Hi, the panel builders we supply keep asking for a filter fan: a mains fan that blows filtered room air into a control cabinet through a hole in its wall. The warm air leaves by an outlet they buy separately. I want us to make 50,000 a year at a factory cost of about €22 each. We're a plastics moulder with a hand assembly bench. Our tools can have two side slides at most, and there is no robot or dispensing machine on the bench.

It goes into the usual 125 x 125 mm cut-out (+1 mm, no minus) in painted stock sheet of 1 to 4 mm. One person fits it from outside without tools, and nobody should get it out from outside once the cabinet is locked. Keep the front within 175 mm square and 12 mm off the wall, the rest within 65 mm behind the wall's outer face, and the whole thing under 850 g, as it often hangs on a thin door. It runs on 230 V, 50 Hz, earthed, at 35 W or less. The installer connects 0.75 to 2.5 mm² wires without tools.

We need 55 m³/h with a clean G3 filter. The halls are dusty and things get splashed, so aim for IP54 on the outside. A 12 mm test finger must not reach the blades from either side, even with the filter out. The filter gets changed from the front by whoever is around: no tools, nothing loose to drop, and no more than 10 N from one finger to open it. It still has to stay shut when somebody tugs the middle of its top edge with 25 N.

## Design

## A fan that fits the hole and the cost

55 m³/h is 0.0153 m³/s. The largest stock fan that passes a 125 mm hole is the 119 mm size. A 92 mm fan has only (92/119)² = 60% of its face. I take the 38 mm deep type, because deeper fans usually hold more pressure against a mat. A shaded-pole motor at 28 W is inside the 35 W limit, so the €22 aim rules out a dearer electronic motor.

The fan weighs 550 g, its wire guard 34 g and the terminal 7 g, which leaves 259 g. A front in 1 mm steel would take 155 x 155 x 1 mm x 0.00785 g/mm³ = 189 g, and the frame's flange another 47 g. That leaves 23 g for tray, screws, mat and leads. Frame and front are therefore moulded, in flame-retardant PC-ABS V0 because they surround mains parts. General walls are 1.8 mm.

## One frame for sheet of 1 to 4 mm

Screws would need tools and extra holes, so the frame snaps in. The seal sets the difficulty: foam 5 mm thick should stay squeezed by about 25 to 50%. A single barb placed for 4 mm sheet would leave painted 1 mm sheet 5.8 mm from the flange, and the foam would not touch it.

Each of four clip groups therefore has three tongues, with barbs for sheet up to 2, 3 and 4 mm. On stock sheet the foam ends up squeezed 28% (1 mm) to 48% (2 mm). Two rims, 2 mm high, end the push and leave room for the barbs to spring out. At 20 kPa the foam pushes back with 2,630 mm² x 0.02 N/mm² = 53 N, or 13 N on each of the four working barbs.

The clips stand only above and below the tray, with sections that run straight sideways, so two slides free them. Clips on all four sides would need four. They also stand outside the tray's closed walls, so no unfiltered air passes them. Eight ramped ribs lead the frame in with 0.3 mm a side.

## A front that opens with 10 N and holds 25 N

A plain pull-off snap cannot do both, since the two forces act the same way. The release has to move across the pull. A lift-off front would also be a loose piece, so the front is hinged below and latched above.

The latch is a sliding handle behind the front. A fingertip in a recess presses its bar down 2 mm, which clears two hooks with 1.2 mm of catch, and the same finger then pulls the front open. Moulded spring arms would sit loaded for years and creep, so two torsion springs in 0.6 mm stainless wire lift the handle. At about 1.1 N·mm per degree, on 12 mm arms, a 12° preload and 9.5° of travel give 2.2 N at rest and 3.9 N pressed for the pair.

Each hook takes about half of the 25 N tug, 12.5 N. The keeper posts on the frame see 6.25 N x 4.8 mm / 1.46 mm³ = 21 MPa. The handle's plate spans 17 mm between studs and sees about 24 MPa, helped by a fin. PC-ABS yields at around 50 MPa.

Hinge and latch lie outside the foam, so neither breaks the seal. This sets the front's size: keepers reach 75.3 mm from the axis, and clearance plus a 1.8 mm skirt brings the front to 155 mm square.

## Air in, water and fingers out

Fourteen slats slope down and outward at 50°. The gap between them is about 4.2 mm, so 14 x 4.2 x 119 mm gives some 7,000 mm² and an air speed of 2.2 m/s.

Overlapping slats would stop a level jet, but the mould halves could not meet between them. Mine leave a 3.1 mm straight line of sight. Water that gets through meets a 2 mm drip gap, then the mat. The tray's floor falls 2° to the front from a dam below the fan inlet, and three weep grooves lead water under the mat.

The mat is 115 mm square in a tray about 113.3 mm wide at its back, so its edges press on the walls. The weep grooves leave a small bypass, at most 3 x 3 x 0.6 mm = 5.4 mm². Behind it a moulded grid with 5.8 mm slots keeps fingers off the blades when the mat is out. On the cabinet side the bought guard leaves 5.9 mm between rings.

## Where the wires go

A three-pole push-in terminal takes 0.5 to 2.5 mm². Behind the fan it would reach 52.5 + 14.6 = 67 mm from the wall face, past the 65 mm limit. Beside the duct there is only 4 mm inside the cut-out's line. So it sits on the duct near an upper corner, on a plastic bracket held by a fan screw, and stands about 9 mm above the cut-out's edge. The price is that the unit must be tilted and hooked in top first.

The middle pole earths the fan's aluminium housing through a separate M4 screw with a toothed washer.

## Making 50,000 a year

Frame, front, handle and bracket are injection moulded with two, one, no and one slide. The handle needs none because notches in its plate form the hook faces. Mat and foam ring are cut on steel-rule dies. The foam brings its own adhesive, as there is no machine to dispense a seal. The springs are wound from wire. Fan, guard, terminal, screws and washers are stock parts.

## Order of assembly

1. Lay the springs on the front's pegs, hold their outer ends down with fixture pins, lay the handle over them, heat-stake four studs and draw the pins.
2. Stake the terminal to its bracket. Screw the earth lead to the fan, set the bracket on the duct, connect the three leads and tape them down.
3. Stand four 3.5 x 50 screws head down in a nest and thread on washers and guard.
4. Stick the foam to the frame, then screw on fan, bracket and guard. The screws reach 8.7 mm into the frame, points included.
5. Lay in the mat, snap the front onto its hinge pin and shut it. Test earth, insulation and running.

## Check against the brief

- **Cut-out and sheet:** met by dimension. Barbs keep 1 mm of catch in holes of 125 to 126 mm.
- **Fitting from outside without tools:** to be tested. I estimate a push of 95 to 115 N. Tilting in leaves under 1 mm to spare in 4 mm sheet. The tongue for 4 mm sheet has its barb nearest the root and bends 1.5 mm, so it is the one to watch. As a plain cantilever it would strain 1.5 x 1.2 x 1.5 / 8.3² = 3.9%, and PC-ABS takes about 2.5% in a single snap. The web at its root bends too and eases this. By how much must be worked out before the tool is cut, and the tongue made longer or thinner if that is not enough. On thin sheet the first click is not the last: push until the rims touch.
- **No removal from outside:** met by layout, as clips and fan screws are reached only from inside. How hard a pull the barbs stand is to be tested.
- **Front:** met, 155 mm square and at most 10.6 mm off the wall.
- **Depth behind the wall face:** met, 58.7 mm at full push, over the screw heads.
- **Mass:** met, about 760 g.
- **Supply:** met, 230 V, 50 Hz, 28 W, with an earth lead.
- **Wires without tools:** met, push-in, 0.5 to 2.5 mm².
- **55 m³/h with a clean G3 mat:** to be tested, as is the mat's class.
- **IP54:** to be tested; the line of sight between slats is the weak spot.
- **Test finger:** met, 5.8 mm in front and 5.9 mm behind. The guard's 33 mm middle opening is backed by the 56 mm motor plate.
- **Filter change:** no tools and no loose front, met. Opening force to be tested: the springs take about 4 N and friction adds to it.
- **25 N tug:** to be tested on the whole latch. The keeper posts and the handle's plate see 21 and 24 MPa, about half of yield; the staked heads are not worked out.
- **Two slides, no dispensing:** met.
- **€22:** not costed. The stock AC fan, snap fits, staked studs and die-cut seal serve it.

design.py (build123d, millimetres) builds the pieces and their assembly, and ends with product, the parts list, where each made piece names the folder of its shop programs. Its other words: bodies: what moves as one, the first standing still; joins: how the copies of a body hold; joints: a tree, each at 0 in the pose drawn; after: joints that move first; holds_by: the pair that keeps a setting, or hand, or load; flexible: thin and springy; stops: copies that meet at the end of a range; springs: their two ends; order: each copy with the way it comes from, and how far; show: about six seconds of the product at work; stands: false if it is held, hung or bolted down; mounted: what a wall, door or bench holds; set: formed after fitting; comes_out: pulls right out; part_of: the larger machine; yearly: how many are made in a year; spec: the ratings, loads, sizes and flows of such a product; aside: pushed off its place meanwhile; tools: tool points with their payload; harnesses: wires and cables with their ends, holds and runs, cut to length.

FILE: design.py
"""Filter fan for a 125 mm cut-out in a cabinet wall: 230 V, 55 m3/h, IP54."""
from math import cos, radians, tan

from build123d import *

# Depths (y) count from the grille's face, heights (z) from the fan's axis.

WALL, RIB_T, DRAFT, RIB_DRAFT, BLEND, PLAY = 1.8, 1.5, 1, 0.6, 0.6, 0.3
STAKE_D, STAKE_STOCK = 4.6, 1.5  # a heat-staked head, and the diameters of stud that make it

# Grille
FRONT, FRONT_R, EDGE_R, SKIRT, DRAIN_W = 155, 14, 1, 8.5, 142
DISH, DISH_R, DISH_FLOOR, DISH_FLOOR_R, DISH_DEPTH = 142, 7.5, 119, 4, 3.7
SLATS, SLAT_PITCH, SLAT_TOP, SLAT_ANGLE, SLAT_T = 14, 8.5, 54.3, 50, 1.6
NOSE_Y, NOSE_R, SLAT_DEPTH, CREST_FALL = 0.9, SLAT_T / 2, DISH_DEPTH + WALL, 0.4
SLAT_RISE = (DISH_DEPTH - NOSE_Y) * tan(radians(SLAT_ANGLE)) + NOSE_R / cos(radians(SLAT_ANGLE))
SLAT_Z = [SLAT_TOP - i * SLAT_PITCH for i in range(SLATS)]
WINDOW_W, WINDOW_R, WINDOW_SILL, WINDOW_TOP = 38, 1.5, 59.6, 65.8
RECESS_W, RECESS_H, RECESS_TOP, RECESS_R, RECESS_DEPTH = 29.5, 15, 75, 4.5, 3.2
RECESS_SIDE, RECESS_SLOPE, RECESS_BLEND = 80, 35, 2.5
SPUR_SPAN, SPUR_W, SPUR_TIP, SPUR_L = 111, 2, 0.6, 3

# Latch handle: it slides in the grille, so the finger that presses it down also pulls the grille open
BAR_W, BAR_R, BAR_Z, PAD_W, PAD_FALL, SEAM, BAR_WALL = 35, 1.8, 63.4, 25, 0.3, 0.4, 1.2
PLATE_Y, PLATE_T, PLATE_LOW, PLATE_TOP, ARM_W = 3.6, 1.4, 67.8, 75.2, 4
HOOK_X, HOOK_W, HOOK_Z, HOOK_T, HOOK_END, HOOK_RAMP, CATCH = 26, 5, 71.9, 1.6, 8.7, 30, 1.2
KEEPER_Z, KEEPER_T, KEEPER_GAP, KEEPER_FOOT = 73.7, 1.6, 6.4, 2.8
STUD_D, STUD_Z, STUD_PITCH, FIN_T = 2.4, 72.3, 17, 1.1
SPRING_X, SPRING_WIRE, SPRING_R, SPRING_PITCH, SPRING_ARM, SPRING_PRELOAD, SEAT_W = 38.5, 0.6, 1.7, 0.7, 14, 12, 2.5
SPRING_LEG = SPRING_ARM + 3  # a leg's end stands out past the handle, to be held down while this is laid on
BAR_LOW, PLATE_BACK, KEEPER_W = BAR_Z - BAR_R, PLATE_Y + PLATE_T, KEEPER_GAP + 2 * KEEPER_T
LATCH_TRAVEL = BAR_LOW - WINDOW_SILL
STUD_X = [HOOK_X - STUD_PITCH / 2, HOOK_X + STUD_PITCH / 2]
PLATE_END = SPRING_X + SPRING_ARM + 0.5
SEAT_Z = STUD_Z + STUD_D / 2 + SPRING_WIRE  # a spring's coil hangs on a peg, and both its legs press up

# Standard 119 x 119 x 38 fan; its hole square mates with frame, guard and terminal bracket
FAN, FAN_R, FAN_DEPTH, FAN_FLANGE, FAN_PITCH, FAN_HOLE, FAN_Y = 119, 4, 38, 3, 104.8, 4.4, 23.5
DUCT_R, DUCT_BLEND, FAN_RIB_R, FAN_RIB_L, GUSSET_ANGLE, SCREW_D = 58.5, 0.8, 68, 8, -31, 3.5
BORE_R, MOTOR_D, STATOR_D, SHAFT_D, BLADES, STRUTS = 56.8, 56, 48, 4, 5, 4
LEAD_ANGLE, EARTH_X, EARTH_Z, EARTH_D, EARTH_L = -57, 55, -40, 4, 5
TOOTHED_T, WASHER_T, RING_LUG_T = 0.5, 0.8, 0.8
FAN_BACK, FAN_MIDDLE, FAN_HOLE_R = FAN_Y + FAN_DEPTH, FAN_Y + FAN_DEPTH / 2, FAN_PITCH / 2 ** 0.5

# Frame: it mates with the 125 x 125 (+1) cut-out of size 2 filter fans, in painted sheet of 1 to 4 mm
CUTOUT, SHEETS, PAINT = 125, (2, 3, 4), 0.2
FLANGE_W, FLANGE_H, FLANGE_R, FLANGE_Y, RIM_L, RIM_H = 142.5, 139, 7, 5.2, 112, 2
TRAY, TRAY_R, TRAY_FALL, MOUTH_R, INLET_D, DAM_Z = 117.6, 6, 2, 5, 110, -52.5
WEEPS, WEEP_PITCH, WEEP_W, WEEP_DEPTH = 3, 36, 3, 0.6
RELIEF_D, RELIEF_Y = 10, SLAT_DEPTH + 0.2
GRID_Y, GRID_DEPTH, GRID_RINGS, GRID_PITCH, GRID_SPOKES = 15.5, 4, 7, 7.3, 8
BOSS_D, PILOT_D, PILOT_DEPTH, BOSS_FLOOR, GUIDE_X, GUIDE_Z, GUIDE_LIP = 7.5, 2.9, 9.3, 1, 12, 40, 1.5
CLIP_X, CLIP_W, CLIP_PITCH, CLIP_T, CLIP_SPRING, CLIP_CATCH, CLIP_RAMP = 23, 10, 11.2, 1.2, 0.5, 1, 6
CLIP_SWINGS = (0.6, 0.7, 0.8)  # room behind the sheet: a barb swings forward as its tongue bends in
FLANGE_BACK, FLOOR_Y, GUIDE_TOP = FLANGE_Y + WALL, FAN_Y - WALL, CUTOUT / 2 - PLAY
CABINET_Y = FLANGE_BACK + RIM_H
CLIP_TIP, CLIP_NOSE, CLIP_KNEE, CLIP_ROOT = CABINET_Y + 1, CUTOUT / 2 + CLIP_SPRING, GUIDE_TOP - 0.2, FAN_Y - CLIP_T
CLIPS = [(CLIP_X + i * CLIP_PITCH, CABINET_Y + sheet + PAINT + CLIP_SWINGS[i]) for i, sheet in enumerate(SHEETS)]

# Hinge: the open grille hangs down, face to the cabinet
HINGES, HINGE_PITCH, HINGE_Y, HINGE_Z, PIN_D, OPEN_ANGLE = 3, 43, 4.1, -74.3, 3, 180
CLAW_H, CLAW_TIP, CLAW_BARB, CLAW_BARB_W, FORK_W, LUG_W, LUG_R = 6, 3.2, 1, 6, 3.5, 3, 1.9
CLAW_W = HINGE_PITCH - LUG_W - 2 * PLAY
HINGE_X = [(i - (HINGES - 1) / 2) * HINGE_PITCH for i in range(HINGES)]

# Mat and gasket
MAT, MAT_R, MAT_T = 115, 4, 8
GASKET, GASKET_R, GASKET_W, GASKET_T = 138.5, 7, 5, 5

# Standard wire guard of 119 mm fans
WIRE_D, EYE_R, LEG_L, RING_WIRE_D, GUARD_RINGS = 2, 3.2, 60, 1.6, range(35, 111, 15)

# Terminal and its bracket; the keys stand above the cut-out's edge, so the unit is hooked into the wall top first
TERMINAL_ANGLE, TERMINAL_R, TERMINAL_Y = 60, 62, 44
POLE_PITCH, POLE_L, POLE_W, POLE_H, BUTTON_W, ENTRY_Z, WEB_H = 9.5, 19, 8.5, 10.5, 6.5, 5.5, 5
SHELF_W, CHEEK_T, EYE_WALL, TERMINAL_STUD_D = 18, 2.4, 2, 3
SHELF_Y, SHELF_L = FAN_Y + FAN_FLANGE - TERMINAL_Y, FAN_DEPTH - 2 * FAN_FLANGE - PLAY


def across(y):
    """A plane parallel to the front and y behind it; it faces forward."""
    return Plane.XZ.offset(-y)


def face_at(part, y):
    return min(part.faces().filter_by(Axis.Y), key=lambda face: abs(face.center().Y - y))


def on_duct(angle, radius, y):
    """A place on the fan's duct: x runs clockwise round it, y to the rear, z outward."""
    return Rot(0, 90 - angle, 0) * Pos(0, y, radius)


REARWARD = Rot(-90, 0, 0)
TERMINAL_SEAT = on_duct(TERMINAL_ANGLE, TERMINAL_R, TERMINAL_Y)
EARTH_SEAT = Pos(EARTH_X, FAN_Y + FAN_FLANGE, EARTH_Z) * REARWARD
BRACKET_EYE = (TERMINAL_SEAT.inverse() * Pos(FAN_PITCH / 2, TERMINAL_Y, FAN_PITCH / 2)).position


def stud(d, grip, staked):
    """A stud along z: as moulded, or with its end heat-staked to a head."""
    with BuildPart() as pin:
        with BuildSketch():
            Circle(d / 2)
        extrude(amount=grip, taper=RIB_DRAFT)
        neck = d - 2 * grip * tan(radians(RIB_DRAFT))
        end = STAKE_D if staked else neck
        with BuildSketch(Plane.XY.offset(grip)):
            Circle(end / 2)
        extrude(amount=STAKE_STOCK * d * (neck / end) ** 2, taper=RIB_DRAFT)
    return pin.part


def recess_outline(grow=0):
    with BuildSketch() as outline, Locations((0, RECESS_TOP + grow)):
        Trapezoid(RECESS_W + 2 * grow, RECESS_H, RECESS_SIDE, align=(Align.CENTER, Align.MAX))
        fillet(outline.vertices(), RECESS_R)
    return outline.sketch


def make_grille(staked=True):
    heel, knee = SLAT_RISE - SLAT_T, SLAT_RISE - CREST_FALL
    with BuildPart() as slat:  # all of its top falls outward
        with BuildSketch(Plane.YZ):
            with BuildLine():
                nose = CenterArc((NOSE_Y, 0), NOSE_R, 90 + SLAT_ANGLE, 180)
                Polyline(nose @ 0, (DISH_DEPTH - CREST_FALL / tan(radians(SLAT_ANGLE)), knee), (SLAT_DEPTH, SLAT_RISE), (SLAT_DEPTH, heel + 0.1),
                         (DISH_DEPTH + SLAT_T * tan(radians(SLAT_ANGLE / 2)), heel), nose @ 1)
            make_face()
        extrude(amount=DISH / 2, both=True)
        with BuildSketch():  # its ends follow the back of the dish
            Polygon((0, 0), (DISH / 2, 0), (DISH / 2, WALL), (DISH_FLOOR / 2, WALL + DISH_DEPTH), (0, WALL + DISH_DEPTH), align=None)
            mirror(about=Plane.YZ)
        extrude(amount=SLAT_PITCH, both=True, mode=Mode.INTERSECT)

    with BuildPart() as claw:  # the long hinge pin bows between two forks to pass the barb
        bore, reach = (PIN_D + PLAY) / 2, HINGE_Y - WALL
        with BuildSketch(Plane.YZ) as jaws:
            with Locations((-reach, 0)):
                Trapezoid(CLAW_H, reach + CLAW_TIP, 90 - DRAFT, rotation=-90, align=(Align.CENTER, Align.MIN))
            fillet(jaws.vertices().group_by(Axis.X)[-1], BLEND)
            SlotCenterPoint((CLAW_TIP, 0), (0, 0), 2 * bore, mode=Mode.SUBTRACT)
        extrude(amount=CLAW_W / 2, both=True)
        Box(CLAW_W - 2 * FORK_W, 2 * CLAW_H, CLAW_H, align=(Align.CENTER, Align.CENTER, Align.MAX), mode=Mode.SUBTRACT)
        with BuildSketch(Plane.YZ):
            Polygon((PIN_D / 2, bore), (PIN_D / 2, bore - CLAW_BARB), (PIN_D / 2 + 0.4, bore - CLAW_BARB), (CLAW_TIP, bore), align=None)
        extrude(amount=CLAW_BARB_W / 2, both=True)

    with BuildPart() as recess:
        with BuildSketch(across(0)):
            add(recess_outline())
        extrude(amount=-RECESS_DEPTH, taper=RECESS_SLOPE)
        fillet(recess.edges().group_by(Axis.Y)[-1], RECESS_BLEND)

    with BuildPart() as grille:
        with BuildSketch(across(SKIRT)):
            RectangleRounded(FRONT, FRONT, FRONT_R)
        extrude(amount=SKIRT, taper=DRAFT)
        fillet(grille.edges().group_by(Axis.Y)[0], EDGE_R)
        with BuildSketch(across(SKIRT)):
            RectangleRounded(FRONT - 2 * WALL, FRONT - 2 * WALL, FRONT_R - WALL)
        extrude(amount=SKIRT - WALL, taper=DRAFT, mode=Mode.SUBTRACT)
        fillet(face_at(grille, WALL).edges(), BLEND)
        with BuildSketch(across(SKIRT)), Locations((0, -FRONT / 2)):  # the skirt is open below, to swing and to drain
            Rectangle(DRAIN_W, FRONT_R)
        extrude(amount=SKIRT - WALL, taper=DRAFT, mode=Mode.SUBTRACT)

        # Dish and finger recess: first their backs, then their hollows
        with BuildSketch(across(WALL)):
            add(recess_outline(0.5))
        extrude(amount=WALL - FLANGE_Y, taper=RECESS_SLOPE)
        for y, mode in ((WALL, Mode.ADD), (0, Mode.SUBTRACT)):
            with BuildSketch(across(y)):
                RectangleRounded(DISH, DISH, DISH_R)
            with BuildSketch(across(y + DISH_DEPTH)):
                RectangleRounded(DISH_FLOOR, DISH_FLOOR, DISH_FLOOR_R)
            loft(ruled=True, mode=mode)
        add(recess.part, mode=Mode.SUBTRACT)

        # An air slot under each slat; its pointed ends leave three-cornered cheeks
        tip = DISH / 2 - (DISH - DISH_FLOOR) / 2 * NOSE_Y / DISH_DEPTH
        with BuildSketch(mode=Mode.PRIVATE) as slot:
            sill = knee - SLAT_PITCH
            Polygon((0, sill), (DISH_FLOOR / 2, sill), (tip, -NOSE_R), (DISH_FLOOR / 2, heel), (0, heel), align=None)
            mirror(about=Plane.YZ)
        with BuildSketch(across(0)), Locations([(0, z) for z in SLAT_Z]):
            add(slot.sketch)
        extrude(amount=-SKIRT, mode=Mode.SUBTRACT)
        with Locations([(0, 0, z) for z in SLAT_Z]):
            add(slat.part)

        # Spurs pinch the mat's edges and keep a drip gap between it and the slats
        with BuildSketch(Plane.YZ.offset(SPUR_SPAN / 2), Plane.YZ.offset(-SPUR_SPAN / 2)), Locations([(SLAT_DEPTH, z + heel) for z in SLAT_Z[1:]]):
            Polygon((0, 0.1), (SPUR_L, 0.15), (SPUR_L, SPUR_TIP), (0, SLAT_T - 0.1), align=None)
        extrude(amount=SPUR_W / 2, both=True)

        with BuildSketch(across(0)), Locations((0, (WINDOW_SILL + WINDOW_TOP) / 2)):
            RectangleRounded(WINDOW_W, WINDOW_TOP - WINDOW_SILL, WINDOW_R)
        extrude(amount=-SKIRT, mode=Mode.SUBTRACT)

        # A peg and a seat for each spring; the latch slides between the pegs' ends and four studs, staked to a depth stop
        with BuildSketch(across(WALL)):
            with Locations((SPRING_X, STUD_Z)):
                Circle(STUD_D / 2)
            with Locations((SPRING_X - SPRING_ARM + PLAY, SEAT_Z)):
                Rectangle(FIN_T, WALL, align=Align.MIN)
            mirror(about=Plane.YZ)
        extrude(amount=WALL - PLATE_Y + 0.1)
        with Locations([Pos(side * x, WALL, STUD_Z) * REARWARD for x in STUD_X for side in (-1, 1)]):
            add(stud(STUD_D, PLATE_BACK + 0.1 - WALL, staked))

        with Locations([(x, HINGE_Y, HINGE_Z) for x in HINGE_X]):
            add(claw.part)
    return grille.part


def make_latch_handle():
    inner, crest, face = BAR_W / 2 - ARM_W, KEEPER_Z + CATCH, FLANGE_Y + PLAY / 2
    with BuildPart() as wing:
        with BuildSketch(across(PLATE_Y)) as plate:  # notched for two studs and the keeper between them
            Polygon((0, BAR_LOW), (BAR_W / 2, BAR_LOW), (BAR_W / 2, PLATE_LOW), (PLATE_END, PLATE_LOW), (PLATE_END, PLATE_TOP),
                    (inner, PLATE_TOP), (inner, BAR_LOW + BAR_WALL), (0, BAR_LOW + BAR_WALL), align=None)
            fillet(plate.vertices().group_by(Axis.Y)[2], 1)
            with Locations([(x, STUD_Z + PLAY / 2) for x in STUD_X]):
                SlotCenterPoint((0, STUD_D), (0, 0), STUD_D + PLAY, mode=Mode.SUBTRACT)
            with Locations((HOOK_X, HOOK_Z + HOOK_T)):
                Rectangle(KEEPER_W + KEEPER_GAP - HOOK_W, KEEPER_W, align=(Align.CENTER, Align.MIN), mode=Mode.SUBTRACT)
        extrude(amount=-PLATE_T)
        with BuildSketch(Plane.YZ.offset(HOOK_X)):  # hook: square in front, ramped behind
            land = face + 0.4
            Polygon((PLATE_BACK, HOOK_Z), (HOOK_END, HOOK_Z + 0.1), (HOOK_END, crest - (HOOK_END - land) * tan(radians(HOOK_RAMP))),
                    (land, crest), (face, crest), (face, HOOK_Z + HOOK_T), (PLATE_BACK, HOOK_Z + HOOK_T), align=None)
        extrude(amount=HOOK_W / 2, both=True)
        with BuildSketch(across(PLATE_Y)), Locations((HOOK_X, HOOK_Z + HOOK_T / 2)):  # a fin carries the hook's load to the studs
            Rectangle(STUD_PITCH - STUD_D - 2 * PLAY, FIN_T)
        extrude(amount=PLATE_T, taper=DRAFT)
        with BuildSketch(across(PLATE_Y)), Locations((PLATE_END, PLATE_TOP)):  # seat for the spring's moving leg
            Rectangle(SEAT_W, PLATE_TOP - SEAT_Z, align=Align.MAX)
        extrude(amount=PLATE_Y - WALL - 0.1)

    with BuildPart() as latch:
        with BuildSketch(Plane.YZ) as bar:
            SlotCenterPoint((PLATE_Y, BAR_Z), (BAR_R, BAR_Z), 2 * BAR_R)
        extrude(amount=BAR_W / 2, both=True)
        with BuildSketch(Plane.YZ.offset(PAD_W / 2), Plane.YZ.offset(-PAD_W / 2)):  # seams between the finger pad and the ends
            add(bar.sketch_local)
            offset(amount=-SEAM, mode=Mode.SUBTRACT)
        extrude(amount=SEAM / 2, both=True, mode=Mode.SUBTRACT)
        split(bisect_by=across(PLATE_Y))
        with BuildSketch(Plane.YZ), Locations((BAR_R, BAR_Z + BAR_R)):  # the pad falls toward the recess, so a fingertip hooks on it
            Polygon((0, 0), (PLATE_Y - BAR_R, -PAD_FALL), (PLATE_Y - BAR_R, 0), align=None)
        extrude(amount=PAD_W / 2, both=True, mode=Mode.SUBTRACT)
        with BuildSketch(across(PLATE_Y)), Locations((0, BAR_Z)):  # cored from behind
            Rectangle(PAD_W - 2 * BAR_WALL, 2 * (BAR_R - BAR_WALL))
        extrude(amount=PLATE_Y - BAR_WALL, taper=DRAFT, mode=Mode.SUBTRACT)
        add([wing.part, wing.part.mirror(Plane.YZ)])
    return latch.part


def make_latch_spring():
    with BuildPart() as spring:
        with BuildLine() as path:
            coil = Helix(SPRING_PITCH, SPRING_PITCH, SPRING_R)
            leg = Line(coil @ 0 - (0, SPRING_LEG), coil @ 0)
            Line(coil @ 1, coil @ 1 + (0, SPRING_LEG))
        with BuildSketch(Plane(leg @ 0, z_dir=leg % 0)):
            Circle(SPRING_WIRE / 2)
        sweep(path=path.wire(), is_frenet=True)
    return spring.part


def clip_front(barb):
    """The (y, z) line from a wall clip's barb round its nose, and along its underside into the tray's wall."""
    z = CLIP_KNEE - CLIP_T
    return [(barb, CLIP_NOSE + CLIP_CATCH), (barb, CLIP_NOSE), (CLIP_TIP, CLIP_NOSE), (CLIP_TIP, CLIP_NOSE - 1),
            (CLIP_ROOT - BLEND, z), (CLIP_ROOT, z - BLEND), (CLIP_ROOT, TRAY / 2 - 1.5)]


def inlet():
    """The opening from the tray to the fan; its flat lower edge is a dam against water."""
    with BuildPart() as opening:
        with BuildSketch(across(FAN_Y)):
            Circle(INLET_D / 2)
            split(bisect_by=Plane.ZX.offset(DAM_Z))
        extrude(amount=FAN_Y - GRID_Y - GRID_DEPTH, taper=3 * DRAFT)
    return opening.part


def make_frame():
    half, inside, boss_y = TRAY / 2, TRAY - 2 * WALL, FAN_Y - PILOT_DEPTH - BOSS_FLOOR
    # At each corner, one barbed tongue for each range of sheet; all the noses spring against the cut-out and centre the frame
    with BuildPart() as clips:
        for x, y in CLIPS:
            with BuildSketch(Plane.YZ.offset(x)):
                Polygon(*clip_front(y), (FAN_Y, half - 1.5), (FAN_Y, CLIP_KNEE - CLIP_T), (CLIP_ROOT, CLIP_KNEE),
                        (y + CLIP_RAMP, CLIP_KNEE + (CLIP_ROOT - y - CLIP_RAMP) / 10), (y + 0.4, CLIP_NOSE + CLIP_CATCH), align=None)
            extrude(amount=CLIP_W / 2, both=True)
        with BuildSketch(across(CABINET_Y)), Locations([(x, GUIDE_TOP) for x, _ in CLIPS]):
            Rectangle(CLIP_W, 12)
        extrude(amount=CABINET_Y - FAN_Y, taper=RIB_DRAFT, mode=Mode.INTERSECT)
        mirror(about=Plane.YZ)
        mirror(about=Plane.XY)

    with BuildPart() as guide:  # a ramped rib that leads the tray into the cut-out; its end locates the fan
        seat = (FAN + 2 * PLAY) / 2
        with BuildSketch(Plane.YZ):
            Polygon((FLANGE_BACK, GUIDE_TOP), (FLANGE_BACK, half), (FAN_Y, half - 1.5), (FAN_Y, seat), (FAN_Y + GUIDE_LIP, seat + 0.2),
                    (FAN_Y + GUIDE_LIP, seat + 1.2), (GRID_Y, GUIDE_TOP - 0.1), align=None)
        extrude(amount=WALL, both=True)
        with BuildSketch(across(FLANGE_BACK)), Locations((0, half)):
            Rectangle(RIB_T, 12)
        extrude(amount=-FAN_Y, taper=RIB_DRAFT, mode=Mode.INTERSECT)

    with BuildPart() as hinge:  # one pin through a row of lugs
        with BuildSketch([Plane.YZ.offset((i - HINGES / 2) * HINGE_PITCH) for i in range(HINGES + 1)]):
            with BuildLine():
                toe = CenterArc((HINGE_Y, HINGE_Z), LUG_R, 180, 180)
                Polyline(toe @ 0, (HINGE_Y - LUG_R, -DISH / 2), (FLANGE_Y, 4 - FLANGE_H / 2), (HINGE_Y + LUG_R, 4 - FLANGE_H / 2), toe @ 1)
            make_face()
        extrude(amount=LUG_W / 2, both=True)
        with Locations((0, HINGE_Y, HINGE_Z)):
            Cylinder(PIN_D / 2, HINGES * HINGE_PITCH, rotation=(0, 90, 0))

    with BuildPart() as keeper:  # a bar on two tapered posts, outside the gasket
        top, foot, jamb = KEEPER_Z + KEEPER_T, FLANGE_H / 2 - 0.5, KEEPER_GAP / 2
        with BuildSketch(across(FLANGE_Y)):
            Polygon((jamb, foot), (jamb + KEEPER_FOOT, foot), (jamb + KEEPER_T, top), (jamb, top), align=None)
            mirror(about=Plane.YZ)
        extrude(amount=-WALL)
        with BuildSketch(across(FLANGE_Y)), Locations((0, top)):
            Rectangle(KEEPER_W, KEEPER_T, align=(Align.CENTER, Align.MAX))
        extrude(amount=FLANGE_Y - PLATE_Y)
        chamfer(keeper.edges().group_by(Axis.Y)[0].sort_by(Axis.Z)[0], 0.4)

    with BuildPart() as frame:
        # Flange, with two rims that end the push once the barbs have sprung out
        with BuildSketch(across(FLANGE_Y)):
            RectangleRounded(FLANGE_W, FLANGE_H, FLANGE_R)
        extrude(amount=-WALL, taper=DRAFT)
        with BuildSketch(across(FLANGE_BACK)), GridLocations(FLANGE_W - WALL, 0, 2, 1):
            Rectangle(RIB_T, RIM_L)
        extrude(amount=-RIM_H, taper=DRAFT)

        # Closed tray: its bottom falls to the front all the way, and weep grooves lead water out under the mat
        with BuildSketch(across(FLANGE_BACK)):
            RectangleRounded(TRAY, TRAY, TRAY_R)
        extrude(amount=FLANGE_BACK - FAN_Y, taper=TRAY_FALL)
        fillet(frame.edges(Select.LAST).group_by(Axis.Y)[0], MOUTH_R - WALL)
        with BuildSketch(across(FLANGE_Y)):
            RectangleRounded(inside, inside, TRAY_R - WALL)
        extrude(amount=FLANGE_Y - FLOOR_Y, taper=TRAY_FALL, mode=Mode.SUBTRACT)
        fillet(face_at(frame, FLANGE_Y).inner_wires()[0].edges(), MOUTH_R)
        fillet(face_at(frame, FLOOR_Y).edges(), BLEND)
        with BuildSketch(across(FLANGE_Y)), Locations((0, -inside / 2 - WEEP_DEPTH)), GridLocations(WEEP_PITCH, 0, WEEPS, 1):
            Rectangle(WEEP_W, WEEP_W, align=(Align.CENTER, Align.MIN))
        extrude(amount=FLANGE_Y - GRID_Y - GRID_DEPTH, taper=TRAY_FALL, mode=Mode.SUBTRACT)

        # Room in the flange for the upper corners of the grille's dish
        with BuildSketch(across(FLANGE_Y)), Locations((-half, half), (half, half)):
            Circle(RELIEF_D / 2)
        extrude(amount=FLANGE_Y - RELIEF_Y, taper=DRAFT, mode=Mode.SUBTRACT)

        # The grid carries the mat and keeps fingers off the blades: slots under 6 mm, ISO 13857
        first = 180 / GRID_SPOKES
        with BuildSketch(across(FLOOR_Y)), PolarLocations(GRID_PITCH, GRID_SPOKES, first):
            Rectangle((half - 1.2) / cos(radians(first)) - GRID_PITCH, RIB_T, align=(Align.MIN, Align.CENTER))
        extrude(amount=FLOOR_Y - GRID_Y, taper=RIB_DRAFT)
        add(inlet(), mode=Mode.SUBTRACT)
        with BuildSketch(), Locations((0, GRID_Y + GRID_DEPTH)):
            Rectangle(GRID_PITCH, RIB_T, align=(Align.MIN, Align.MAX))
            with Locations([(GRID_PITCH * (i + 1), 0) for i in range(GRID_RINGS)]):
                Trapezoid(RIB_T, GRID_DEPTH, 90 - RIB_DRAFT, rotation=180, align=(Align.CENTER, Align.MIN))
        revolve(axis=Axis.Y)

        # Blind bosses on the fan's hole square fill the tray's corners, which are cored from outside
        span = FAN_PITCH + BOSS_D
        with BuildSketch(across(FLOOR_Y)):
            RectangleRounded(TRAY - WALL - 0.5, TRAY - WALL - 0.5, TRAY_R - WALL / 2)
            with GridLocations(span, span, 2, 2):
                RectangleRounded(2 * BOSS_D, 2 * BOSS_D, BOSS_D / 2, mode=Mode.INTERSECT)
        extrude(amount=FLOOR_Y - boss_y, taper=DRAFT)
        with BuildSketch(across(FAN_Y)):
            with GridLocations(TRAY, TRAY, 2, 2):
                Rectangle(2 * BOSS_D, 2 * BOSS_D)
            RectangleRounded(span - 0.3, span - 0.3, BOSS_D / 2, mode=Mode.SUBTRACT)
        extrude(amount=FLOOR_Y - boss_y, taper=DRAFT, mode=Mode.SUBTRACT)
        with BuildSketch(across(FAN_Y)), GridLocations(FAN_PITCH, FAN_PITCH, 2, 2):
            Circle(PILOT_D / 2)
        extrude(amount=PILOT_DEPTH, taper=RIB_DRAFT, mode=Mode.SUBTRACT)
        chamfer(frame.edges(Select.LAST).group_by(Axis.Y)[-1], 0.5)
        with BuildSketch(across(FAN_Y)), Locations((EARTH_X, EARTH_Z)):  # room for the earth screw's tip
            Circle(EARTH_D / 2 + PLAY)
        extrude(amount=2 * PLAY, taper=DRAFT, mode=Mode.SUBTRACT)

        with Locations([Rot(0, turn, 0) * Pos(side * x, 0, 0) for turn, x in zip(range(0, 360, 90), (GUIDE_X, GUIDE_Z) * 2) for side in (-1, 1)]):
            add(guide.part)
        with GridLocations(2 * HOOK_X, 0, 2, 1):
            add(keeper.part)
        add([clips.part, hinge.part])
    return frame.part


def make_filter_mat():
    with BuildPart() as mat:
        with BuildSketch():
            RectangleRounded(MAT, MAT, MAT_R)
        extrude(amount=MAT_T)
    return mat.part


def make_gasket():
    with BuildPart() as gasket:
        with BuildSketch():
            RectangleRounded(GASKET, GASKET, GASKET_R)
            offset(amount=-GASKET_W, mode=Mode.SUBTRACT)
        extrude(amount=GASKET_T)
    return gasket.part


def make_terminal_bracket(staked=True):
    """Stands on the duct between the fan's flanges; the corner screw runs through its eye."""
    eye, hole = BRACKET_EYE, (SCREW_D + PLAY) / 2
    right, top, low = eye.X + hole + EYE_WALL, eye.Z + hole + EYE_WALL, -10
    with BuildPart() as bracket:
        with BuildSketch(across(SHELF_Y)) as cheek:
            Polygon((-SHELF_W / 2, 0), (0, low), (right - 0.2, low), (right, 0), (right - 0.2, top), (2 * eye.X - right, top), align=None)
            fillet(cheek.vertices().group_by(Axis.Y)[-1], 3)
            with Locations((eye.X, eye.Z)):
                Circle(hole, mode=Mode.SUBTRACT)
        extrude(amount=-CHEEK_T)
        with BuildSketch(), Locations((0, SHELF_Y + CHEEK_T / 2)):
            Rectangle(3 * right, CHEEK_T)
        extrude(amount=top, both=True, taper=RIB_DRAFT, mode=Mode.INTERSECT)

        with BuildSketch(), Locations((0, SHELF_Y + SHELF_L / 2)):  # hollow shelf
            Rectangle(SHELF_W, SHELF_L)
        extrude(amount=low, taper=RIB_DRAFT)
        with BuildSketch(Plane.XY.offset(low)), Locations((0, SHELF_Y + SHELF_L / 2)):
            RectangleRounded(SHELF_W - 2 * WALL, SHELF_L - 2 * CHEEK_T, BLEND)
        extrude(amount=-low - WALL, taper=DRAFT, mode=Mode.SUBTRACT)
        with BuildSketch(Plane.XY.offset(-TERMINAL_R)), Locations((0, SHELF_Y)):  # saddle for the duct and its blends
            Polygon((0, 0), (DUCT_R + DUCT_BLEND, 0), (DUCT_R, DUCT_BLEND), (DUCT_R, SHELF_L - DUCT_BLEND), (DUCT_R + DUCT_BLEND, SHELF_L),
                    (0, SHELF_L), align=None)
        revolve(axis=Axis((0, 0, -TERMINAL_R), (0, 1, 0)), mode=Mode.SUBTRACT)
        with GridLocations(0, POLE_PITCH, 1, 2):
            add(stud(TERMINAL_STUD_D, WEB_H, staked))
    return bracket.part


def make_guard():
    with BuildPart() as leg:  # a hairpin round the fan screw
        with BuildLine():
            Line((-LEG_L, -EYE_R), (0, -EYE_R))
            CenterArc((0, 0), EYE_R, -90, 180)
            Line((0, EYE_R), (-LEG_L, EYE_R))
        with BuildSketch(Plane.YZ.offset(-LEG_L)), Locations((-EYE_R, 0)):
            Circle(WIRE_D / 2)
        sweep()
    with BuildPart() as guard:
        with PolarLocations(FAN_HOLE_R, 4, 45):
            add(leg.part)
        with Locations((0, 0, RING_WIRE_D - 0.1)):
            for diameter in GUARD_RINGS:
                Torus(diameter / 2, RING_WIRE_D / 2)
    return guard.part


def make_fan_housing():
    inner = FAN_BACK - FAN_FLANGE
    with BuildPart() as housing:
        with BuildSketch(across(FAN_Y), across(inner)):
            RectangleRounded(FAN, FAN, FAN_R)
            with GridLocations(FAN_PITCH, FAN_PITCH, 2, 2):
                Circle(FAN_HOLE / 2, mode=Mode.SUBTRACT)
        extrude(amount=-FAN_FLANGE)
        with BuildSketch(across(FAN_Y)):
            Circle(DUCT_R)
        extrude(amount=-FAN_DEPTH)
        fillet(housing.edges().filter_by(GeomType.CIRCLE).group_by(SortBy.RADIUS)[-1], DUCT_BLEND)

        # Corner ribs, gusset and the flange's tapped earth hole
        with BuildSketch(across(inner)), PolarLocations(DUCT_R - 1, 4, 45):
            RectangleRounded(FAN_RIB_R - DUCT_R + 1, 5.5, 0.8, align=(Align.MIN, Align.CENTER))
        extrude(amount=FAN_RIB_L)
        with BuildSketch(Plane(on_duct(GUSSET_ANGLE, DUCT_R - 0.5, inner) * Plane.YZ.location)):
            Polygon((0, 0), (0, 3.5), (-14, 0), align=None)
        extrude(amount=1, both=True)
        with Locations(EARTH_SEAT):
            Hole(EARTH_D / 2, FAN_FLANGE)
        with BuildSketch(across(FAN_Y)):
            Circle(BORE_R)
        extrude(amount=-FAN_DEPTH, mode=Mode.SUBTRACT)

        # Struts, motor plate and stator
        with BuildSketch(across(FAN_BACK)):
            Circle(MOTOR_D / 2)
            with PolarLocations(0, STRUTS, LEAD_ANGLE):
                Rectangle(DUCT_R, 7, align=(Align.MIN, Align.CENTER))
        extrude(amount=FAN_FLANGE)
        with BuildSketch(across(inner)):
            Circle(STATOR_D / 2)
            Circle(SHAFT_D / 2, mode=Mode.SUBTRACT)
        extrude(amount=inner - FAN_Y - 5)
    return housing.part


def make_impeller():
    with BuildPart() as blade:
        for radius, chord, pitch in ((MOTOR_D / 2 - 3, 30, 52), (42, 38, 38), (BORE_R, 46, 30)):
            with BuildSketch(Plane.XY.offset(radius)), Locations((0, FAN_MIDDLE - 2)):
                SlotOverall(chord, 1.8, rotation=pitch)
        loft()
        Cylinder(BORE_R - 1, 2 * FAN_BACK, rotation=(90, 0, 0), mode=Mode.INTERSECT)
    with BuildPart() as impeller:
        with BuildSketch(across(FAN_Y + 1.5)):
            Circle(MOTOR_D / 2)
        extrude(amount=FAN_FLANGE + 2.5 - FAN_DEPTH)
        fillet(impeller.edges().sort_by(Axis.Y)[0], 3)
        with Locations([Rot(0, 360 * i / BLADES, 0) for i in range(BLADES)]):
            add(blade.part)
        with BuildSketch(across(FAN_Y + 4.8)):
            Circle(STATOR_D / 2 + 0.5)
            Circle(SHAFT_D / 2 - 0.02, mode=Mode.SUBTRACT)
        extrude(amount=-FAN_DEPTH, mode=Mode.SUBTRACT)
    return impeller.part


def make_terminal():
    with BuildPart() as pole:
        with BuildSketch(Plane.YZ) as section:
            Rectangle(POLE_W, POLE_H, align=(Align.CENTER, Align.MIN))
            fillet(section.vertices().group_by(Axis.Y)[-1], 3.5)
        extrude(amount=POLE_L / 2, both=True)
        fillet([e for e in pole.faces().filter_by(Axis.X).edges() if e.center().Z > 1], 1.2)
        with BuildSketch(Plane.XZ) as key:  # long key on the supply side
            Polygon((-12.8, 13.4), (-12.8, 11.4), (-9.5, 10.8), (-9.5, 8), (0, 8), (0, 10.7), align=None)
            fillet(key.vertices().group_by(Axis.X)[0], 0.7)
        extrude(amount=BUTTON_W / 2, both=True)
        with BuildSketch(Plane.XZ) as key:  # short key on the motor side
            Polygon((1.5, 14.6), (1.5, 12.8), (2.8, 12.4), (2.8, 9), (5, 9), (5.8, 13.4), align=None)
            fillet(key.vertices().sort_by(Axis.Y)[-2:], 0.6)
        extrude(amount=BUTTON_W / 2 - 1, both=True)
        with BuildSketch(Plane.YZ.offset(POLE_L / 2), Plane.YZ.offset(-POLE_L / 2)), Locations((0, ENTRY_Z)):
            SlotOverall(5.5, 4.5)
        extrude(amount=2, both=True, mode=Mode.SUBTRACT)
    with BuildPart() as terminal:
        with GridLocations(0, POLE_PITCH, 1, 3):
            add(pole.part)
        Box(POLE_L - 4, 2 * POLE_PITCH, POLE_H - 1, align=(Align.CENTER, Align.CENTER, Align.MIN))
        with Locations((0, 0, POLE_H)), GridLocations(0, POLE_PITCH, 1, 2):
            CounterBoreHole(1.6, 2.9, POLE_H - WEB_H)
    return terminal.part


def make_screw(d, length, head_d, head_h, tip):
    """A pan head screw with a cross recess."""
    with BuildPart() as screw:
        with BuildSketch(Plane.XZ) as half:
            Polygon((0, -length), (d / 2 - tip / 2, -length), (d / 2, tip - length), (d / 2, 0), (head_d / 2, 0),
                    (head_d / 2, head_h), (0, head_h), align=None)
            fillet(half.vertices().group_by(Axis.X)[-1].sort_by(Axis.Y)[-1], head_h / 2)
        revolve()
        with BuildSketch(Plane.XZ, Plane.YZ):
            Polygon((0, head_h / 4), (d / 2, head_h), (-d / 2, head_h), align=None)
        extrude(amount=d / 10, both=True, mode=Mode.SUBTRACT)
    return screw.part


def make_earth_screw():
    with BuildPart() as screw:
        Cylinder(EARTH_D / 2, EARTH_L, align=(Align.CENTER, Align.CENTER, Align.MAX))
        chamfer(screw.edges().sort_by(Axis.Z)[0], 0.45)
        with BuildSketch():
            RegularPolygon(3.5, 6, major_radius=False)
        extrude(amount=2.8)
    return screw.part


def make_washer(diameter, thickness, teeth=0):
    """An M4 washer. Teeth lock the screw and bite through the fan's paint, which earths what lies on them."""
    with BuildPart() as washer:
        with BuildSketch():
            Circle(diameter / 2)
            Circle(4.3 / 2, mode=Mode.SUBTRACT)
            if teeth:
                with PolarLocations(diameter / 2, teeth):
                    Rectangle(diameter / 5, diameter / 7, mode=Mode.SUBTRACT)
        extrude(amount=thickness)
    return washer.part


CENTRE = Pos(0, 0, FRONT / 2)
GUARD = CENTRE * Pos(0, FAN_BACK + TOOTHED_T + WIRE_D / 2, 0) * REARWARD
CORNERS = [GUARD * place for place in PolarLocations(FAN_HOLE_R, 4, 45)]
SPRINGS = {side: CENTRE * Pos(side * SPRING_X, (WALL + PLATE_Y - SPRING_PITCH) / 2, SEAT_Z - SPRING_WIRE / 2 - SPRING_R) * REARWARD * Rot(0, 0, -90)
           for side in (-1, 1)}

if __name__ == "__main__":
    fan_screw, washer, toothed_washer = make_screw(SCREW_D, 50, 6.6, 2.9, 2.8), make_washer(9, WASHER_T), make_washer(8, TOOTHED_T, 8)
    assembly = Compound(children=[
        CENTRE * make_frame(),  # Frame-1
        CENTRE * make_grille(),  # Grille-1
        CENTRE * make_latch_handle(),  # Latch handle-1
        *[place * make_latch_spring() for place in SPRINGS.values()],  # Latch spring
        CENTRE * Pos(0, GRID_Y - MAT_T, 0) * REARWARD * make_filter_mat(),  # Filter mat-1
        CENTRE * Pos(0, FLANGE_BACK, 0) * REARWARD * make_gasket(),  # Gasket-1
        CENTRE * make_fan_housing(),  # Fan housing-1
        CENTRE * make_impeller(),  # Impeller-1
        GUARD * make_guard(),  # Guard-1
        *[place * Pos(0, 0, -WIRE_D / 2 - TOOTHED_T) * toothed_washer for place in CORNERS],  # Toothed washer
        *[place * Pos(0, 0, WIRE_D / 2) * washer for place in CORNERS],  # Washer
        *[place * Pos(0, 0, WIRE_D / 2 + WASHER_T) * fan_screw for place in CORNERS],  # Fan screw
        CENTRE * TERMINAL_SEAT * make_terminal_bracket(),  # Terminal bracket-1
        CENTRE * TERMINAL_SEAT * make_terminal(),  # Terminal-1
        CENTRE * EARTH_SEAT * toothed_washer,  # Toothed washer-5
        CENTRE * EARTH_SEAT * Pos(0, 0, TOOTHED_T) * washer,  # Washer-5
        CENTRE * EARTH_SEAT * Pos(0, 0, TOOTHED_T + WASHER_T + RING_LUG_T) * make_earth_screw(),  # Earth screw-1
    ])


def point(x, y, z, seat=Location()):
    return list((CENTRE * seat * Pos(x, y, z)).position)


def way(seat, x, y, z):
    return list((seat * Pos(x, y, z)).position - seat.position)


def leg_seat(spring, side):
    return list((spring * Pos(SPRING_R, side * SPRING_ARM, SPRING_PITCH * (side + 1) / 2)).position)


def by_duct(angle, radius, y):
    return point(0, 0, 0, on_duct(angle, radius, y))


def round_duct(path):
    """Points between the first and the last of a wire's (angle, radius, depth) places."""
    return [by_duct(*Vector(a) + (Vector(b) - Vector(a)) * i / 3) for a, b in zip(path, path[1:]) for i in range(3)][1:]


def motor_end(radius):
    return {"on": "Fan housing-1", "by": "lead", "at": by_duct(LEAD_ANGLE, radius, FAN_BACK - FAN_FLANGE), "out": FROM_FRONT}


def lead(net, pole, wire, end, lengths, before, held, after):
    """A wire from its pole of the terminal to its end on the fan, drawn tight round the duct and taped to it with glass cloth."""
    entry = {"on": "Terminal-1", "by": "spring", "at": point(POLE_L / 2 - 2, pole * POLE_PITCH, ENTRY_Z, TERMINAL_SEAT),
             "out": way(TERMINAL_SEAT, 1, 0, 0)}
    along = Vector(by_duct(*after[0])) - Vector(by_duct(*before[-1]))
    tape = {"by": "tape", "on": "Fan housing-1", "at": by_duct(*held), "along": list(along)}
    via = ["terminal", lengths[0], *round_duct(before), "tape", lengths[1], *round_duct(after), "fan"]
    return {"name": f"Lead {net}", "after": "@terminal", "ends": {"terminal": entry, "fan": end}, "holds": {"tape": tape},
            "runs": [{"via": via, "dressed": True}], "wires": [[net, "terminal.1", "fan.1", *wire]]}


VOLTS, AMPS, WATTS = 230, 0.25, 28
FAN_UNIT = f"axial fan {FAN} x {FAN} x {FAN_DEPTH}, {VOLTS} V AC {WATTS} W, shaded pole, impedance protected, ball bearings, M4 earth hole in the flange"
LIGHT_GREY = "#ebe8e6 plastic"
FROM_FRONT, FROM_REAR, DOWN = [0, -1, 0], [0, 1, 0], [0, 0, -1]
MOTOR_WIRE, EARTH_WIRE = ["0.5 mm2 black", AMPS], ["0.75 mm2 green-yellow"]
EARTH_END = {"on": "Earth screw-1", "by": "ring M4", "at": point(0, 0, TOOTHED_T + WASHER_T, EARTH_SEAT), "out": [0.1, 0, 1], "row": FROM_REAR}

product = {
    "name": "Enclosure filter fan",
    "yearly": 50000,
    "pieces": {
        "Frame": {"folder": "frame", "material": "PC-ABS V0", "finish": LIGHT_GREY},
        "Grille": {"folder": "grille", "material": "PC-ABS V0", "finish": LIGHT_GREY, "set": True},
        "Latch handle": {"folder": "latch_handle", "material": "PC-ABS V0", "finish": LIGHT_GREY},
        "Latch spring": {"folder": "latch_spring", "material": "stainless spring steel 301", "finish": "stainless steel", "flexible": True},
        "Filter mat": {"folder": "filter_mat", "material": "felt", "finish": "#4d4744 felt"},  # G3 polyester nonwoven
        # Soft closed-cell sealing foam, 20 kPa at most at half its thickness (53 N in all); drawn unsqueezed
        "Gasket": {"folder": "gasket", "material": "foam", "finish": "black foam"},
        "Terminal bracket": {"folder": "terminal_bracket", "material": "PC-ABS V0", "finish": LIGHT_GREY, "set": True},
        "Fan housing": {"bought": FAN_UNIT, "material": "aluminium A380", "finish": "#1d1b17 paint", "grams": 400,
                        "threads": [{"male": False, "d": EARTH_D, "pitch": 0.7, "from": EARTH_SEAT.position, "to": [EARTH_X, FAN_Y, EARTH_Z]}]},
        "Impeller": {"bought": FAN_UNIT, "material": "PBT-GF30 V0", "finish": "black plastic", "grams": 150},
        "Guard": {"bought": f"welded wire finger guard {FAN} mm, holes {FAN_PITCH}", "material": "mild steel S235", "finish": "zinc steel", "grams": 34},
        "Terminal": {"bought": "push-in terminal block, 3 poles, 450 V 16 A, 0.5 to 2.5 mm2", "material": "PA6 V0", "finish": "#f4f5fb plastic", "grams": 7},
        "Fan screw": {"bought": "TAPPING 3.5x50", "finish": "zinc steel"},  # thread-forming, for plastics, with a plain shank
        "Earth screw": {"bought": f"ISO4017 M{EARTH_D}x{EARTH_L}", "finish": "zinc steel"},
        "Washer": {"bought": "ISO7089 M4", "finish": "zinc steel"},
        "Toothed washer": {"bought": "toothed lock washer DIN 6797 A 4.3", "material": "spring steel", "finish": "zinc steel", "grams": 0.1},
    },
    "bodies": {"frame": ["Frame-1"], "grille": ["Grille-1", "Latch spring-1", "Latch spring-2"], "handle": ["Latch handle-1"],
               "mat": ["Filter mat-1"], "rotor": ["Impeller-1"]},
    "joins": [
        ["Gasket-1", "Frame-1", "glue"],  # the foam's own adhesive backing
        ["Grille-1", "Frame-1", "snap"],  # the claws snap over the hinge pin and then turn on it
        ["Terminal bracket-1", "Terminal-1", "stake"],
    ],
    "joints": [
        {"name": "fan", "type": "hinge", "on": "frame", "moves": "rotor", "at": point(0, FAN_MIDDLE, 0), "axis": FROM_FRONT},
        # The latch holds the grille only when shut; open, it hangs by its weight, and its stop is the cabinet wall
        {"name": "open", "type": "hinge", "on": "frame", "moves": "grille", "at": point(0, HINGE_Y, HINGE_Z), "axis": [1, 0, 0],
         "range": [0, OPEN_ANGLE], "after": {"latch": LATCH_TRAVEL}, "holds_by": ["Latch handle-1", "Frame-1"]},
        {"name": "latch", "type": "slide", "on": "grille", "moves": "handle", "at": point(0, PLATE_Y, BAR_Z), "axis": DOWN, "range": [0, LATCH_TRAVEL]},
        # The mat has no guide: it lies tight in the tray and is plucked out
        {"name": "mat", "type": "slide", "on": "frame", "moves": "mat", "at": point(0, GRID_Y, 0), "axis": FROM_FRONT,
         "range": [0, 30], "after": {"latch": LATCH_TRAVEL, "open": OPEN_ANGLE}, "comes_out": True},
    ],
    "springs": [{"copy": f"Latch spring-{i}", "from": ["grille", leg_seat(place, -side)], "to": ["handle", leg_seat(place, side)]}
                for i, (side, place) in enumerate(SPRINGS.items(), 1)],
    "stops": [
        {"joint": "open", "at": 0, "between": ["Grille-1", "Frame-1"]},
        {"joint": "mat", "at": 0, "between": ["Filter mat-1", "Frame-1"]},
        {"joint": "latch", "at": 0, "between": ["Latch handle-1", "Grille-1"]},
        {"joint": "latch", "at": LATCH_TRAVEL, "between": ["Latch handle-1", "Grille-1"]},
    ],
    # L and N come with the fan; the earth lead's lug goes on its screw before this is driven
    "harnesses": [
        lead("L", -1, MOTOR_WIRE, motor_end(61), (90, 44), [(48, 69, 34.5), (36, 67, 34.5), (20, 62, 34), (6, 59.5, 33.5), (-28, 59.5, 33)],
             (-30, 59.5, 33), [(-36, 59.5, 33), (-50, 60, 37), (-57, 61, 48)]),
        lead("N", 1, MOTOR_WIRE, motor_end(65), (94, 38), [(48, 70, 53), (43, 69.5, 49), (32, 65, 43), (20, 61, 39), (-2, 59.5, 36), (-24, 59.5, 40)],
             (-30, 59.5, 41.5), [(-36, 60.5, 43), (-47, 64, 46), (-56, 65, 51)]),
        lead("PE", 0, EARTH_WIRE, EARTH_END, (42, 48), [(48, 68, 44), (41, 64, 40), (33, 60.5, 33.5), (22, 59.8, 29.5)],
             (18, 59.8, 29), [(14, 59.8, 29), (-8, 59.8, 29), (-16, 60.8, 29)]),
    ],
    "order": [
        {"put": ["Grille-1"]},
        {"put": ["Latch spring-1", "Latch spring-2"], "from": FROM_REAR, "travel": 20},
        {"put": ["Latch handle-1"], "from": FROM_REAR, "travel": 20},
        {"group": "terminal", "steps": [
            {"put": ["Terminal-1"]},
            {"put": ["Terminal bracket-1"], "from": way(TERMINAL_SEAT, 0, 0, -1), "travel": 30}]},
        {"group": "fan", "steps": [
            {"put": ["Fan housing-1", "Impeller-1"]},
            *[{"put": [copy], "path": [[0, 8, 0], [20, 0, 0]]} for copy in ("Toothed washer-5", "Washer-5", "Earth screw-1")],
            {"put": ["@terminal"], "from": way(TERMINAL_SEAT, 0, 0, 1), "travel": 40}]},
        {"group": "guard", "steps": [  # the screws stand head down in a nest and guide washers and guard
            {"put": ["Guard-1"]},
            {"put": [f"Washer-{i}" for i in range(1, 5)], "from": FROM_REAR, "travel": 15},
            {"put": [f"Fan screw-{i}" for i in range(1, 5)], "from": FROM_REAR, "travel": 60},
            {"put": [f"Toothed washer-{i}" for i in range(1, 5)], "from": FROM_FRONT, "travel": 60}]},
        {"group": "unit", "steps": [
            {"put": ["Frame-1"]},
            {"put": ["Gasket-1"], "from": FROM_REAR, "travel": 30},
            {"put": ["@fan"], "from": FROM_REAR, "travel": 40},
            {"put": ["@guard"], "from": FROM_REAR, "travel": 60},
            {"put": ["Filter mat-1"], "from": FROM_FRONT, "travel": 30}]},
        {"put": ["@unit"], "from": FROM_REAR, "travel": 30, "aside": {"Latch handle-1": [0, 0, -LATCH_TRAVEL]}},
    ],
    "show": [
        {"move": {"latch": LATCH_TRAVEL}, "seconds": 0.4},
        {"move": {"open": OPEN_ANGLE}, "seconds": 1.2},
        {"move": {"mat": 30}, "seconds": 0.6},
        {"move": {"mat": 0}, "seconds": 0.6},
        {"move": {"open": 0}, "seconds": 1.2},
        {"move": {"latch": 0}, "seconds": 0.3},
        {"move": {"fan": 2160}, "seconds": 2.5, "steady": True},
    ],
    "stands": False,
    "mounted": ["Frame-1"],
    "part_of": "control cabinet",
    "spec": {
        # The unit has no fuse and breaks no current: ka is the fault that the cabinet's 6 A breaker clears
        # IP54 is the design aim for the outside, once the unit sits in its wall; the rear is only finger-safe
        "volts": VOLTS, "amps": AMPS, "watts": WATTS, "hz": 50, "ka": 1.5, "cooling": "forced air", "ip": "IP54",
        "size": [FRONT, 68, FRONT], "grams": 760,
        "mates": [["Frame-1", f"cutout {CUTOUT}"], ["Frame-1", f"holes {FAN_PITCH}"]],
        "swap": {"pull": FROM_FRONT, "grip": "Filter mat-1", "release": "latch", "live": False, "tools": False},
        "flows": [{"of": "air", "in": point(0, NOSE_Y, SLAT_Z[2] - SLAT_PITCH / 3), "out": point(0, FAN_BACK - 1, 43)}],
        "loads": [{"joint": "latch", "newtons": 30}],
    },
}
